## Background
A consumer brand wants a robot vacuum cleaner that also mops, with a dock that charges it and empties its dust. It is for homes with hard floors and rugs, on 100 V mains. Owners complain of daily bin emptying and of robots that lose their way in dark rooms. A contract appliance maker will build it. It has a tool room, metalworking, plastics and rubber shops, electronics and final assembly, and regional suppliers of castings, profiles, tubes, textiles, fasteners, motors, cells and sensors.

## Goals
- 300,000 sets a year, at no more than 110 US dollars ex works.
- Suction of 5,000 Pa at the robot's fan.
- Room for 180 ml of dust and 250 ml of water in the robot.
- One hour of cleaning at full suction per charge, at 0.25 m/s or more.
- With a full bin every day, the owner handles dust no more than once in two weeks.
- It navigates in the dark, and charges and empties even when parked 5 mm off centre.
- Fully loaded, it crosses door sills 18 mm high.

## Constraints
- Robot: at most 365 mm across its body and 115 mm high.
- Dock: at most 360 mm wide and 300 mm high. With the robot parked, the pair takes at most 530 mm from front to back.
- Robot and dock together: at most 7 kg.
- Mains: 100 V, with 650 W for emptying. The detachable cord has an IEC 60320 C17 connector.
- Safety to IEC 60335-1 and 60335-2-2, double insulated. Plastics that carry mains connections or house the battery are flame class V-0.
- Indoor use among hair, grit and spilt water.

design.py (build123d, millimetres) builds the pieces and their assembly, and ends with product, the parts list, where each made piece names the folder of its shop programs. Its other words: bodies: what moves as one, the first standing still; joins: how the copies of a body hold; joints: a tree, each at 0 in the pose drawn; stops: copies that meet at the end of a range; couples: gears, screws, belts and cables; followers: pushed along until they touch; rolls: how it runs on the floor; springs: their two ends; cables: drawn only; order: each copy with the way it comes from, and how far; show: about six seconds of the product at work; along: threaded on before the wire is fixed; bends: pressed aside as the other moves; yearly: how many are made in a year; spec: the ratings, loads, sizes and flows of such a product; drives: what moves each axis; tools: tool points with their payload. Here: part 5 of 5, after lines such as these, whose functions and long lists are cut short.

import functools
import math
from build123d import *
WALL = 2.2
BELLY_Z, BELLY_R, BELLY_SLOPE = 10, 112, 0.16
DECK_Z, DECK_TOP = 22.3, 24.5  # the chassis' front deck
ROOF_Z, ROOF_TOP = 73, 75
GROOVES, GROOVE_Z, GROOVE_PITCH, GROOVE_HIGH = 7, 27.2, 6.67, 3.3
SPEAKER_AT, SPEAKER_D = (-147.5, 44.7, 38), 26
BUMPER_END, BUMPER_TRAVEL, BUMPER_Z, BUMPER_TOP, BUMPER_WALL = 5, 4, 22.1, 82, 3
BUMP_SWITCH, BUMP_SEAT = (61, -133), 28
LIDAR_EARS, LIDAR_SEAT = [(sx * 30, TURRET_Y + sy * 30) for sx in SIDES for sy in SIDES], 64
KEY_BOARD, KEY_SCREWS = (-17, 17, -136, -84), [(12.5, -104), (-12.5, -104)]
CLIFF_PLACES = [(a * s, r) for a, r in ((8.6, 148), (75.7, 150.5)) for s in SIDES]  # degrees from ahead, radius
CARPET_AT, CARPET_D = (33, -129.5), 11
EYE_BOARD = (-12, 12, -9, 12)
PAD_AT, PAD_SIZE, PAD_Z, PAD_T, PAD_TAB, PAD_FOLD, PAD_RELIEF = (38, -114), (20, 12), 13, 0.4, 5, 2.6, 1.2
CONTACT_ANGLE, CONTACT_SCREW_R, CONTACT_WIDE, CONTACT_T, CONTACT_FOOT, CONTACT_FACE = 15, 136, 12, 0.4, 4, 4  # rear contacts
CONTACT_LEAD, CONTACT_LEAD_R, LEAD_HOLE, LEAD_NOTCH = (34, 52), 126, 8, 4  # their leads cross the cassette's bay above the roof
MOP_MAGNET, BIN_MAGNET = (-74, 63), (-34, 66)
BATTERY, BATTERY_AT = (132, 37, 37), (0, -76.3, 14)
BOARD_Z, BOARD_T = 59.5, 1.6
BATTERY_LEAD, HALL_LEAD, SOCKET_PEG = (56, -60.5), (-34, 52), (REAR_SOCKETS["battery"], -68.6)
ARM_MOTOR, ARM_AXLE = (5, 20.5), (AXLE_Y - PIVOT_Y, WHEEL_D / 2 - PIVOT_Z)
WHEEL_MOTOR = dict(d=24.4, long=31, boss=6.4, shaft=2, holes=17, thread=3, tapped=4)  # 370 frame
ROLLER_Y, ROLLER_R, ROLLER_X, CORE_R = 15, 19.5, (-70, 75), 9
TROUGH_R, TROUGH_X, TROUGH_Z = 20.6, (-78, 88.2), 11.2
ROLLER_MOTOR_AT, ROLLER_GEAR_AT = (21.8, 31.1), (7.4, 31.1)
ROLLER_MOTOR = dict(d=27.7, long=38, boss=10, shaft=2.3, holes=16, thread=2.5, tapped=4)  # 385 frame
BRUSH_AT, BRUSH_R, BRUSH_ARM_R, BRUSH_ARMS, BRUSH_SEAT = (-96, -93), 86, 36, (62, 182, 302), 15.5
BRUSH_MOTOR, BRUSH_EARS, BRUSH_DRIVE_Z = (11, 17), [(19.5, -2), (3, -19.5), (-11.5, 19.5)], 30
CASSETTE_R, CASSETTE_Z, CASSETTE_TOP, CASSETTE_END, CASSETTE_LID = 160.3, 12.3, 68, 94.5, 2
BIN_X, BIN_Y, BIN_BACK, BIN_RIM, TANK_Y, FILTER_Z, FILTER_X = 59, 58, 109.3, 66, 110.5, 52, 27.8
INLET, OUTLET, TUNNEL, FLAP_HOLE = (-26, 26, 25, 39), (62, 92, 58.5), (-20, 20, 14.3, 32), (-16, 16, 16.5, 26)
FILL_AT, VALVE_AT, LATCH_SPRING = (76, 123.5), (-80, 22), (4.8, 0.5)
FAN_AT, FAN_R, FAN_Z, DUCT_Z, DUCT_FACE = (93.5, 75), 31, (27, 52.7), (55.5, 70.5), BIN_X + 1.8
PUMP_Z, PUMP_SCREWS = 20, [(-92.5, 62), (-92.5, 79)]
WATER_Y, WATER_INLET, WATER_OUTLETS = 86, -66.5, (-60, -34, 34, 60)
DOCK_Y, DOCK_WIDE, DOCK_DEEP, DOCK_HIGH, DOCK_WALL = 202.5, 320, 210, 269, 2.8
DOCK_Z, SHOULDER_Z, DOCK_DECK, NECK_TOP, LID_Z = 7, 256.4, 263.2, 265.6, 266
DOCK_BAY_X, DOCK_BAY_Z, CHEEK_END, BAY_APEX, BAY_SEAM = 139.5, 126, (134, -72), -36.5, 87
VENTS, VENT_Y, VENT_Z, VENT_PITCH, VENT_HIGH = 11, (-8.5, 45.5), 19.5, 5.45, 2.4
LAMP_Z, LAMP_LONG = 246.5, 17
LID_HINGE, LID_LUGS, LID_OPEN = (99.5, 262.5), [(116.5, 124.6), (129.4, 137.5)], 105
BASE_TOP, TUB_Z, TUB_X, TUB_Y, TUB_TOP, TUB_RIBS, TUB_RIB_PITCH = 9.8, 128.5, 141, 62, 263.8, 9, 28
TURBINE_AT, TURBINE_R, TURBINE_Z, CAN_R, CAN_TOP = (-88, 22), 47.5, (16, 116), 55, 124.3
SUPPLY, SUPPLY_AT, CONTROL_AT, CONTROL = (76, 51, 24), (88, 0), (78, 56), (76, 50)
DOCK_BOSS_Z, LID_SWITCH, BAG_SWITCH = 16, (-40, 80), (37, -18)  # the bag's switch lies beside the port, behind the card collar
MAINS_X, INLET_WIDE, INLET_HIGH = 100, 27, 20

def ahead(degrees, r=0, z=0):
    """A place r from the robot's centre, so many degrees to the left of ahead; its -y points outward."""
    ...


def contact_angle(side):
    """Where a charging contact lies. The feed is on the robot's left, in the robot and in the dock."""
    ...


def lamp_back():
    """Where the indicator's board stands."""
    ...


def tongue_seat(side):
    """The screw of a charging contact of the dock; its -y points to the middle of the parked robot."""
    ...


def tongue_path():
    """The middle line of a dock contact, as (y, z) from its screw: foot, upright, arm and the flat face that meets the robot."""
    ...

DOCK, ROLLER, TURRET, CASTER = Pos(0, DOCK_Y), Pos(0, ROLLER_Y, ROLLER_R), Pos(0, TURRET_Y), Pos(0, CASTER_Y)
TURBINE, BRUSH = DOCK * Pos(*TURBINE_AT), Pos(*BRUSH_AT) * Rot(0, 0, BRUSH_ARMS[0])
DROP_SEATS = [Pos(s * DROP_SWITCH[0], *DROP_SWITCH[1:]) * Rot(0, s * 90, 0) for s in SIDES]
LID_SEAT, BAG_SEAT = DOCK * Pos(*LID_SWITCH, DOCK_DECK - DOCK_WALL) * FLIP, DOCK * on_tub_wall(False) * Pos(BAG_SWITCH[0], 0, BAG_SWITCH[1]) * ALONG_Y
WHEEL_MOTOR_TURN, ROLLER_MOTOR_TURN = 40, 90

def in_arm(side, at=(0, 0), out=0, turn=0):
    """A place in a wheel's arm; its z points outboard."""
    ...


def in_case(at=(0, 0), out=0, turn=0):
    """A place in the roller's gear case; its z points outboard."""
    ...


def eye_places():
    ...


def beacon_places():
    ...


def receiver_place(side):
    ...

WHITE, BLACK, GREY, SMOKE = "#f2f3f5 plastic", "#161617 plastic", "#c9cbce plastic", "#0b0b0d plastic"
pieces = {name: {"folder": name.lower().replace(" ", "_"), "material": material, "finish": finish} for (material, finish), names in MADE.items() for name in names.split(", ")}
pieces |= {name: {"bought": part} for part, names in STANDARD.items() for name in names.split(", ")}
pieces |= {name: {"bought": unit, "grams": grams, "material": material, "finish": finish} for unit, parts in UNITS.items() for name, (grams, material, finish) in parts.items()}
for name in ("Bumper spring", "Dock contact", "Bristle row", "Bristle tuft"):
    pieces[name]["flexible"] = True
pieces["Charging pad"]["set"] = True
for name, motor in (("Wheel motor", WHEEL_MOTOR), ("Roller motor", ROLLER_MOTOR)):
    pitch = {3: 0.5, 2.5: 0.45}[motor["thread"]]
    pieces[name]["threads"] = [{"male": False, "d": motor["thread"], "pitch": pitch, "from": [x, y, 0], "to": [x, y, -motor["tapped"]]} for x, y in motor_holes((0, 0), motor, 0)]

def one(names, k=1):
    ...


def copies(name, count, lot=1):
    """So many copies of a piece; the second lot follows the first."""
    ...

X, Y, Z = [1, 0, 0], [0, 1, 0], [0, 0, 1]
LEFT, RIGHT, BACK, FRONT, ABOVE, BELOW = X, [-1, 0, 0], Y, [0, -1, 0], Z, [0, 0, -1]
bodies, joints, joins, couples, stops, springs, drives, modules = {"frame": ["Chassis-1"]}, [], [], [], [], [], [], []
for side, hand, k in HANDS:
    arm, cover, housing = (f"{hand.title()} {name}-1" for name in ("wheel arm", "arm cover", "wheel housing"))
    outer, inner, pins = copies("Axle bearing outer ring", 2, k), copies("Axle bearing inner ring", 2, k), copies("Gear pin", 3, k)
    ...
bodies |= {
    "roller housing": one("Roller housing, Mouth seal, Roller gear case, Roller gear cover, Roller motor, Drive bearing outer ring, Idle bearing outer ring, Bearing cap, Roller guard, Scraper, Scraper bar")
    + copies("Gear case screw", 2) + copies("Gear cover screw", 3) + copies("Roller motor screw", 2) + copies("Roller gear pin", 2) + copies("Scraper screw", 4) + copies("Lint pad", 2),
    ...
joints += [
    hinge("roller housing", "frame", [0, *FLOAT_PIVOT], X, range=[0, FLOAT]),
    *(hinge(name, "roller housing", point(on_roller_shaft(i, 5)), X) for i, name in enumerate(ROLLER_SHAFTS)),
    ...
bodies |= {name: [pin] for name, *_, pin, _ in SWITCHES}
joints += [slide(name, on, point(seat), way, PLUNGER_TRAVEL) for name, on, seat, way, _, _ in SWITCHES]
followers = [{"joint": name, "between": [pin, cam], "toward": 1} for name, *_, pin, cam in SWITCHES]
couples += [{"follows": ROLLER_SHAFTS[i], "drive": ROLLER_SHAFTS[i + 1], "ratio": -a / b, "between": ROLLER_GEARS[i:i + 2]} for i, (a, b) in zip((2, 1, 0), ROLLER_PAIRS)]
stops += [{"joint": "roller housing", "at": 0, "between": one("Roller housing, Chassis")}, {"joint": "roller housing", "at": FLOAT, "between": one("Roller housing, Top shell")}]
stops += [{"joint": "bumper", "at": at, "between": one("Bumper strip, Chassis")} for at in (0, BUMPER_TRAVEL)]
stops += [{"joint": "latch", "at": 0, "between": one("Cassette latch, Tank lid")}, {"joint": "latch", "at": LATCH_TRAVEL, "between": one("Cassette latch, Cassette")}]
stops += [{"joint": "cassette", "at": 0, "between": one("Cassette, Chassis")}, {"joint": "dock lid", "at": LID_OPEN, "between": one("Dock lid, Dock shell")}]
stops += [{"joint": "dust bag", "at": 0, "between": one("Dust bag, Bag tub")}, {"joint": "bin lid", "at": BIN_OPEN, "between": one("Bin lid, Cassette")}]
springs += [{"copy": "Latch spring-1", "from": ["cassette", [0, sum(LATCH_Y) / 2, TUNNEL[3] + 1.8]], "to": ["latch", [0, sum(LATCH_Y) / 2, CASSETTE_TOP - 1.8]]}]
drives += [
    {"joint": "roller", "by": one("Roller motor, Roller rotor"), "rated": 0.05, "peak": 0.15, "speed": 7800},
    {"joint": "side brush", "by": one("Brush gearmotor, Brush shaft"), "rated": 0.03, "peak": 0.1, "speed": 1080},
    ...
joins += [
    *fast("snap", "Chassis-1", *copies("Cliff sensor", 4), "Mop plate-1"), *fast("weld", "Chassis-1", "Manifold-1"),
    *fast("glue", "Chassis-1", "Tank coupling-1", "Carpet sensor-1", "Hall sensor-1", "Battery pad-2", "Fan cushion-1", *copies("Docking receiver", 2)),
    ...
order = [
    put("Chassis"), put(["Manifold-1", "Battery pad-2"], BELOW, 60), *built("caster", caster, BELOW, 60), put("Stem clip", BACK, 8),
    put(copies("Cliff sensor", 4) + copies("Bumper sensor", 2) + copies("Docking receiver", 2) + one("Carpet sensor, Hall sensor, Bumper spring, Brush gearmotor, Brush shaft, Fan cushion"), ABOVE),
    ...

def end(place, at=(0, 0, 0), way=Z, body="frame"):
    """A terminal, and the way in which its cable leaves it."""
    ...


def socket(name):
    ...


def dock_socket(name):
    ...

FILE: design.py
def eye(place, body="frame"):
    return end(place, (0, EYE_BOARD[3], BOARD_T + 2.1), BACK, body)


def cliff(k):
    return end(ahead(*CLIFF_PLACES[k], DECK_TOP + 8))


def wheel_plug(side, arm):
    return end(in_arm(side, ARM_MOTOR, 0, WHEEL_MOTOR_TURN), (0, -9, -WHEEL_MOTOR["long"] - 7), BELOW, arm)


def drop_switch(side):
    return end(DROP_SEATS[side < 0], (-side * 0.5, -5, 6.5), (-side, 0, 0))


def bumper_sensor(side):
    return end(Pos(side * BUMP_SWITCH[0], BUMP_SWITCH[1] + 1.5, DECK_TOP + 9.5))


def pad(side):
    return end(Pos(side * (PAD_AT[0] + PAD_TAB / 2), PAD_AT[1] + 4.2, PAD_Z + 2.8), way=(side, 0, 0.2))


def rear_contact(side):
    return end(ahead(contact_angle(side), CONTACT_SCREW_R - CONTACT_FOOT, ROOF_Z - 1), way=BACK)


def over_roof(side):
    """A rear contact's lead: through its notch in the ring rib, and down through its hole."""
    return [tuple(ahead(contact_angle(side), r, z).position) for r, z in ((82, ROOF_TOP + 2), (98, ROOF_TOP + 2), (CONTACT_LEAD_R - 7, ROOF_TOP + 2), (CONTACT_LEAD_R, ROOF_Z + 0.7))]


def dock_contact(side):
    return end(DOCK * tongue_seat(side), (0, tongue_path()[0][0], 0.8), BACK, "dock")


def wire(d, start, stop, *points, finish="#c0281e plastic", aside=0):
    """A lead d thick, through points that are fast to the body it starts on."""
    path = [start[1], *map(Vector, points), stop[1]]
    ways = [start[2], *(((b - a).normalized() + (c - b).normalized()).normalized() for a, b, c in zip(path, path[1:], path[2:])), -stop[2]]
    on, through = [start[0]] * (len(path) - 1) + [stop[0]], []
    side = Vector(*Y) if abs(ways[0].X) > 0.9 else Vector(*X)
    for body, p, way in zip(on, path, ways):
        side = (side - way * side.dot(way)).normalized()
        through.append([body, [round(v, 2) for v in p + side * aside], [round(v, 3) for v in way]])
    return {"d": d, "finish": finish, "through": through}


def pair(d, *route):
    return [wire(d, *route, aside=d / 2), wire(d, *route, finish=BLACK, aside=-d / 2)]


# Rails of the robot
#   14.4 V, 7 A: battery, through its protection board, the 10 A fuse and the power switch (a MOSFET that the power key or the dock closes, and the controller holds).
#       Fan 2.1 A (its own driver; PWM and speed wires), wheel motors limited to 0.77 A each and roller motor to 1.8 A (a DRV8870 each), side brush 0.4 A (MOSFET),
#       and 0.6 A for the low rails: 6.5 A with all stalled. The controller reads both brushes' currents, and stops a tangled one.
#   5 V, 2 A: step-down converter. Lidar 0.4 A (serial line; MOSFET for its motor), pump 0.2 A (MOSFET), speaker (PAM8302), carpet sensor.
#   3.3 V, 0.8 A: regulator. Controller, mapping computer with radio, gyroscope, keys, wheel encoders and drop switches, four eyes, four cliff sensors,
#       two bumper sensors, two Hall sensors and two docking receivers. A lifted wheel stops all drives.
#   20 V, 1 A: from the dock, by the rear contacts or the pads underneath, through a diode to the charger (MAX1873: 1 A, then 16.8 V), which needs no controller.
# Rails of the dock
#   100 V, 7 A: inlet, 10 A fuse, then the power supply, and the fan's motor through a 12 A relay. The lid and bag switches keep the relay off.
#   20 V, 1.2 A: power supply. Relay coil, and the contacts through a MOSFET and a shunt. They carry only a pilot current until it finds the robot's resistor;
#       the robot asks to be emptied by pulsing its charging current.   3.3 V: step-down converter. Controller, two beacons, lamp.
SIGNAL, POWER, MAINS = 1.1, 1.6, 2.4
TRUNK = [(-20, -68.5, 69), (-24, -71, 70.8), (-33, -74, 70.5), (-44, -62, 70), (-47, 20, 68)]  # the rear harness, past the lidar
# Each lead to the top shell or the dock's shell has a loop, so that it is plugged in with the shell held 80 clear
TOP_TRUNK = [(-5, -69, 69.6), (-14, -78, 70.5), (-30, -88, 69), (-46, -92, 68.5), (-52, -80, 70), (-47, -62, 70.8), (-48, -28, 70.5), (-54, -14, 70.5), (-74, -16, 70.5), (-80, -4, 70.5), (-70, 4, 70.5), (-52, 6, 70.5), (-47, 22, 69)]
KEYS_LOOP = [(-1.5, -83, 69.5), (-6, -95, 68.5), (-22, -112, 68), (-32, -112, 68), (-33, -100, 68), (-22, -91, 70), (-8, -80, 70.8), (-1, -79, 74.5)]
LIDAR_LOOP = [(13, -72, 70.3), (20, -90, 70.8), (24, -112, 68), (33, -114, 68), (35, -100, 68), (24, -76, 71), (17, -65, 70.5)]
CONTACT_LOOP = [(28, -67, 69.5), (32, -63, 70.5), (46, -45, 70), (48, -28, 70.5), (56, -18, 70.5), (76, -20, 70.5), (83, -8, 70.5), (74, 2, 70.5), (54, 4, 70.5), (47, 20, 70.5)]
LID_LOOP = [(-50, 284, 112), (-62, 292, 70), (-78, 294, 62), (-86, 292, 90), (-70, 284, 150)]
LAMP_LOOP = [(84, 262, 104), (100, 256, 112), (108, 250, 90), (114, 238, 62), (128, 226, 66)]
PAD_SLACK = [(35, -114, 22), (42, -117, 18.5), (64, -114, 18.5), (68, -107, 18), (58, -104, 17.5)]  # lets the bottom cover be laid aside
cables = [
    *pair(POWER, socket("battery"), end(Pos(*BATTERY_LEAD, BATTERY_AT[2] + BATTERY[2])), (41.5, -48, 64), (44, -22, 63.5), (50, -14, 64), (55, -23, 64.5), (52.5, -44, 64.5), (55.5, -57.5, 60)),  # with slack to draw the pack out
    *pair(POWER, socket("fan"), end(Pos(*FAN_AT) * Rot(0, 0, -30), (0, -FAN_R, FAN_Z[1] - 6), FRONT), (68.5, -49, 62), (75, -31, 57), (72.5, 25, 48)),
    *pair(POWER, socket("left wheel"), wheel_plug(1, "left arm"), (77, -43.5, 65.5), (68, -24, 59), (64, -27.5, 44.5)),
    *pair(POWER, socket("right wheel"), wheel_plug(-1, "right arm"), (-49, -39.5, 62.5), (-55.5, -30.5, 56.5), (-64, -32, 53)),
    *pair(SIGNAL, socket("left wheel"), drop_switch(1), (82, -54, 65), (95, -58, 68), (112, -70, 66), (133, -70.5, 63.5), (144, -57.5, 60), (146, -42, 54), (146, -16, 48)),
    *pair(SIGNAL, socket("right wheel"), drop_switch(-1), (-54, -54, 66), (-72, -54, 68), (-100, -58, 68), (-116, -69, 66), (-133, -70.5, 63.5), (-144, -57.5, 60), (-146, -42, 55), (-146, -16, 48)),
    *pair(SIGNAL, socket("roller"), end(in_case(ROLLER_MOTOR_AT), (0, -ROLLER_MOTOR["d"] / 2 + 2.5, -ROLLER_MOTOR["long"] - 2), BELOW, "roller housing"), (-36, -64.5, 70.5), (-44, -52.5, 63), (-37.5, -37.5, 51.5), (-26, -18, 43)),
    *pair(SIGNAL, socket("side brush"), end(Pos(*BRUSH_AT, BRUSH_DRIVE_Z), (BRUSH_MOTOR[0], BRUSH_MOTOR[1] - 9, 36)), (-74, -94, 67.5), (-80, -90.5, 70.5), (-84, -86.5, 70)),
    *pair(SIGNAL, socket("lidar"), end(TURRET * ahead(20, 34, LIDAR_SEAT + 2), way=(0, -1, 1)), *LIDAR_LOOP),
    *pair(SIGNAL, socket("keys"), end(Pos(0, KEY_BOARD[3], ROOF_TOP + 2.5), way=BACK), *KEYS_LOOP),
    wire(SIGNAL, socket("contacts"), rear_contact(1), *CONTACT_LOOP, (39.5, 44, 70.5), (35, 52.5, 73.9), (31.5, 58.5, 77), *over_roof(1)),
    wire(SIGNAL, socket("contacts"), rear_contact(-1), *((x, y, z - 1.2) for x, y, z in CONTACT_LOOP), (39, 42, 69.3), (34, 51, 74), (27.5, 56, 77), (12, 61, 77), (-12, 68, 77), *over_roof(-1), finish=BLACK),
    wire(SIGNAL, socket("pads"), pad(-1), (-28, -132, 56), (-31, -123.5, 40.5), (-33.5, -116, 28.5), *((-x, y, z) for x, y, z in PAD_SLACK), finish=BLACK),
    wire(SIGNAL, socket("pads"), pad(1), (-25.5, -130.5, 61), (-12, -126, 51.5), (19, -115.5, 47), (32, -115.5, 31), *PAD_SLACK),
    *pair(SIGNAL, socket("middle eye"), eye(eye_places()[0]), (-16, -136, 60), (-26, -124, 51), (-10, -112.5, 49)),
    *pair(SIGNAL, socket("left eye"), eye(eye_places()[1]), (58.5, -133.5, 60), (47.5, -125, 51.5), (52, -105.5, 49.5), (60, -102.5, 49.5)),
    *pair(SIGNAL, socket("right eye"), eye(eye_places()[2]), (-50, -133, 57.5), (-47.5, -126.5, 46), (-52, -105.5, 46.5), (-60, -102, 48.5)),
    *pair(SIGNAL, socket("wall eye"), eye(eye_places()[3]), (-88, -108.5, 64.5), (-102, -91.5, 70), (-98, -69, 66)),
    *pair(SIGNAL, socket("left bumper"), bumper_sensor(1), (37, -130, 61.5), (53, -131, 50.5)),
    *pair(SIGNAL, socket("right bumper"), bumper_sensor(-1), (-44, -130, 61), (-55, -132.5, 50.5)),
    *pair(SIGNAL, socket("carpet"), end(Pos(*CARPET_AT, DECK_TOP + 5)), (23, -133.5, 58)),
    *pair(SIGNAL, socket("left cliffs"), cliff(0), (39.5, -133, 61), (28.5, -139.5, 53)),
    *pair(SIGNAL, socket("right cliffs"), cliff(1), (-74, -114.5, 65), (-64.5, -129, 66.5), (-35, -133, 59), (-24, -142, 46.5)),
    *pair(SIGNAL, socket("left cliffs"), cliff(2), (61, -136, 65.5), (92, -112, 62), (137, -71, 52), (146.5, -52.5, 46.5)),
    *pair(SIGNAL, socket("right cliffs"), cliff(3), (-91.5, -102, 64), (-124.5, -77, 57), (-143, -62, 53), (-143, -44, 46.5)),
    *pair(SIGNAL, socket("rear"), end(Pos(VALVE_AT[0], 55, PUMP_Z + 6), way=FRONT), *TRUNK, (-64, 40, 59.5), (-78, 45, 31)),
    *pair(SIGNAL, socket("rear"), end(Pos(*MOP_MAGNET, BELLY_Z + WALL + 2.5), (3.5, 0, 0), LEFT), *TRUNK, (-62, 45.5, 58), (-64, 55, 31.5)),
    *pair(SIGNAL, socket("top"), end(Pos(BIN_MAGNET[0], BIN_MAGNET[1] - 2.5, ROOF_TOP + 1.5), way=FRONT), *TOP_TRUNK, (-35, 44.5, 64), (-34, 54, 76.5)),
    *pair(SIGNAL, socket("top"), end(Pos(*SPEAKER_AT), (2.6, 9, 0), LEFT), *TOP_TRUNK, (-75, 46.5, 56), (-111, 54, 42)),
    *pair(SIGNAL, socket("rear"), end(receiver_place(-1), (0, 0, 5)), *TRUNK, (-74.5, 53, 62), (-111, 89.5, 67)),
    *pair(SIGNAL, socket("rear"), end(receiver_place(1), (0, 0, 5)), *TRUNK, (-19.5, 46, 58.5), (50, 45.5, 59.5), (99.5, 49.5, 63), (118.5, 72.5, 65), (119.5, 91, 67.5)),
    *pair(MAINS, dock_socket("inlet"), end(DOCK * Pos(MAINS_X, DOCK_DEEP / 2 - 9, BASE_TOP + INLET_HIGH), body="dock"), (101.5, 283.5, 51.5), (100, 298, 49.5)),
    *pair(MAINS, dock_socket("supply"), end(DOCK * Pos(*SUPPLY_AT, DOCK_BOSS_Z), (33, 0, 11), body="dock"), (106, 234.5, 49), (116, 210.5, 45.5)),
    *pair(POWER, dock_socket("20 V"), end(DOCK * Pos(*SUPPLY_AT, DOCK_BOSS_Z), (-33, 0, 11), body="dock"), (64, 231, 37), (55.5, 209.5, 39)),
    *pair(MAINS, dock_socket("motor"), end(TURBINE, (33, 0, TURBINE_Z[0] + 16), BELOW, "dock"), (77.5, 272.5, 51), (29.5, 234.5, 47.5), (-17.5, 225, 45.5), (-24.5, 224, 27.5), (-33, 225, 14), (-48.5, 225.5, 16.5)),
    wire(SIGNAL, dock_socket("contacts"), dock_contact(1), (48, 229, 40), (48.5, 200, 43)),
    wire(SIGNAL, dock_socket("contacts"), dock_contact(-1), (47.5, 230.5, 39.5), (-0.5, 200, 43), (-38, 186, 42), (-46, 183, 41), finish=BLACK),
    *pair(SIGNAL, dock_socket("left beacon"), eye(beacon_places()[0], "dock"), (37.5, 240, 70), (20, 228, 104)),
    *pair(SIGNAL, dock_socket("right beacon"), eye(beacon_places()[1], "dock"), (35.5, 241, 70), (-2, 225, 104)),
    *pair(SIGNAL, dock_socket("bag"), end(BAG_SEAT, (0, 5, 7.5), Z, "dock"), (40, 272, 59.5), (38, 278, 120), (37, 279, 186)),
    *pair(SIGNAL, dock_socket("lid"), end(DOCK * Pos(*LID_SWITCH, DOCK_DECK - DOCK_WALL - 7.5), (0, -5, 0), BELOW, "dock"), (37, 264, 59.5), (0, 268, 95), (-29, 272, 112), *LID_LOOP, (-39.5, 277, 200)),
    *pair(SIGNAL, dock_socket("lamp"), end(DOCK * Pos(0, lamp_back() - 1.5, LAMP_Z - 6), way=BELOW, body="dock"), (70, 268, 60), *LAMP_LOOP, (140, 205, 100.5), (149.5, 149.5, 134.5), (133.5, 121, 150), (80, 109.5, 170), (15, 106, 205)),
]
wheels = [["left wheel", "Tyre-1"], ["right wheel", "Tyre-2"], ["caster roller", *copies("Caster roller", 2)]]
product = {
    "name": "Robot vacuum and mop with auto-empty dock",
    "yearly": 300000,
    "pieces": pieces, "bodies": bodies, "joins": joins, "joints": joints, "stops": stops, "couples": couples, "followers": followers, "springs": springs, "drives": drives,
    "bends": [one("Bumper spring, Bumper"), one("Mouth seal, Cassette"), one("Port seal, Cassette")] + [[f"Dock contact-{k}", f"Rear contact-{k}"] for k in (1, 2)],
    "tools": [{"on": "Cassette-1", "at": [0, TANK_Y + 20, 40], "payload_kg": 0.4}],
    "rolls": {"along": FRONT, "wheels": wheels},
    "cables": cables,
    "order": order,
    "show": [
        {"move": {"roll": 260, "dock": 260, "lidar": 1080, "side brush": 720, "roller": 1440, "fan": 2880}, "seconds": 2.5},
        {"move": {"bumper": BUMPER_TRAVEL, "lidar": 1260}, "seconds": 0.4},
        {"move": {"bumper": 0, "roll": 0, "dock": 0, "lidar": 2160, "side brush": 1080, "roller": 2160, "fan": 4320}, "seconds": 2},
        {"move": {"dock fan": 2880, "dock lid": LID_OPEN}, "seconds": 1.2},
    ],
    "spec": {"grams": 6300, "size": [None, None, DOCK_HIGH], "volts": 100, "watts": 650, "flows": [  # each air bore is that of one slot of the exhaust
        {"of": "air", "in": [0, ROLLER_Y + 16, TROUGH_Z - 2], "out": [150, 50, GROOVE_Z + 2 * GROOVE_PITCH], "bore": 3},
        {"of": "air", "in": [0, DOCK_Y + BAY_APEX + 6, sum(TUNNEL[2:]) / 2], "out": [-DOCK_WIDE / 2, DOCK_Y + TURBINE_AT[1], VENT_Z + 5 * VENT_PITCH], "bore": 2},
        {"of": "water", "in": [*FILL_AT, CASSETTE_Z + 4], "out": [WATER_OUTLETS[0], WATER_Y, BELLY_Z - 2], "bore": 1.2},
    ]},
}
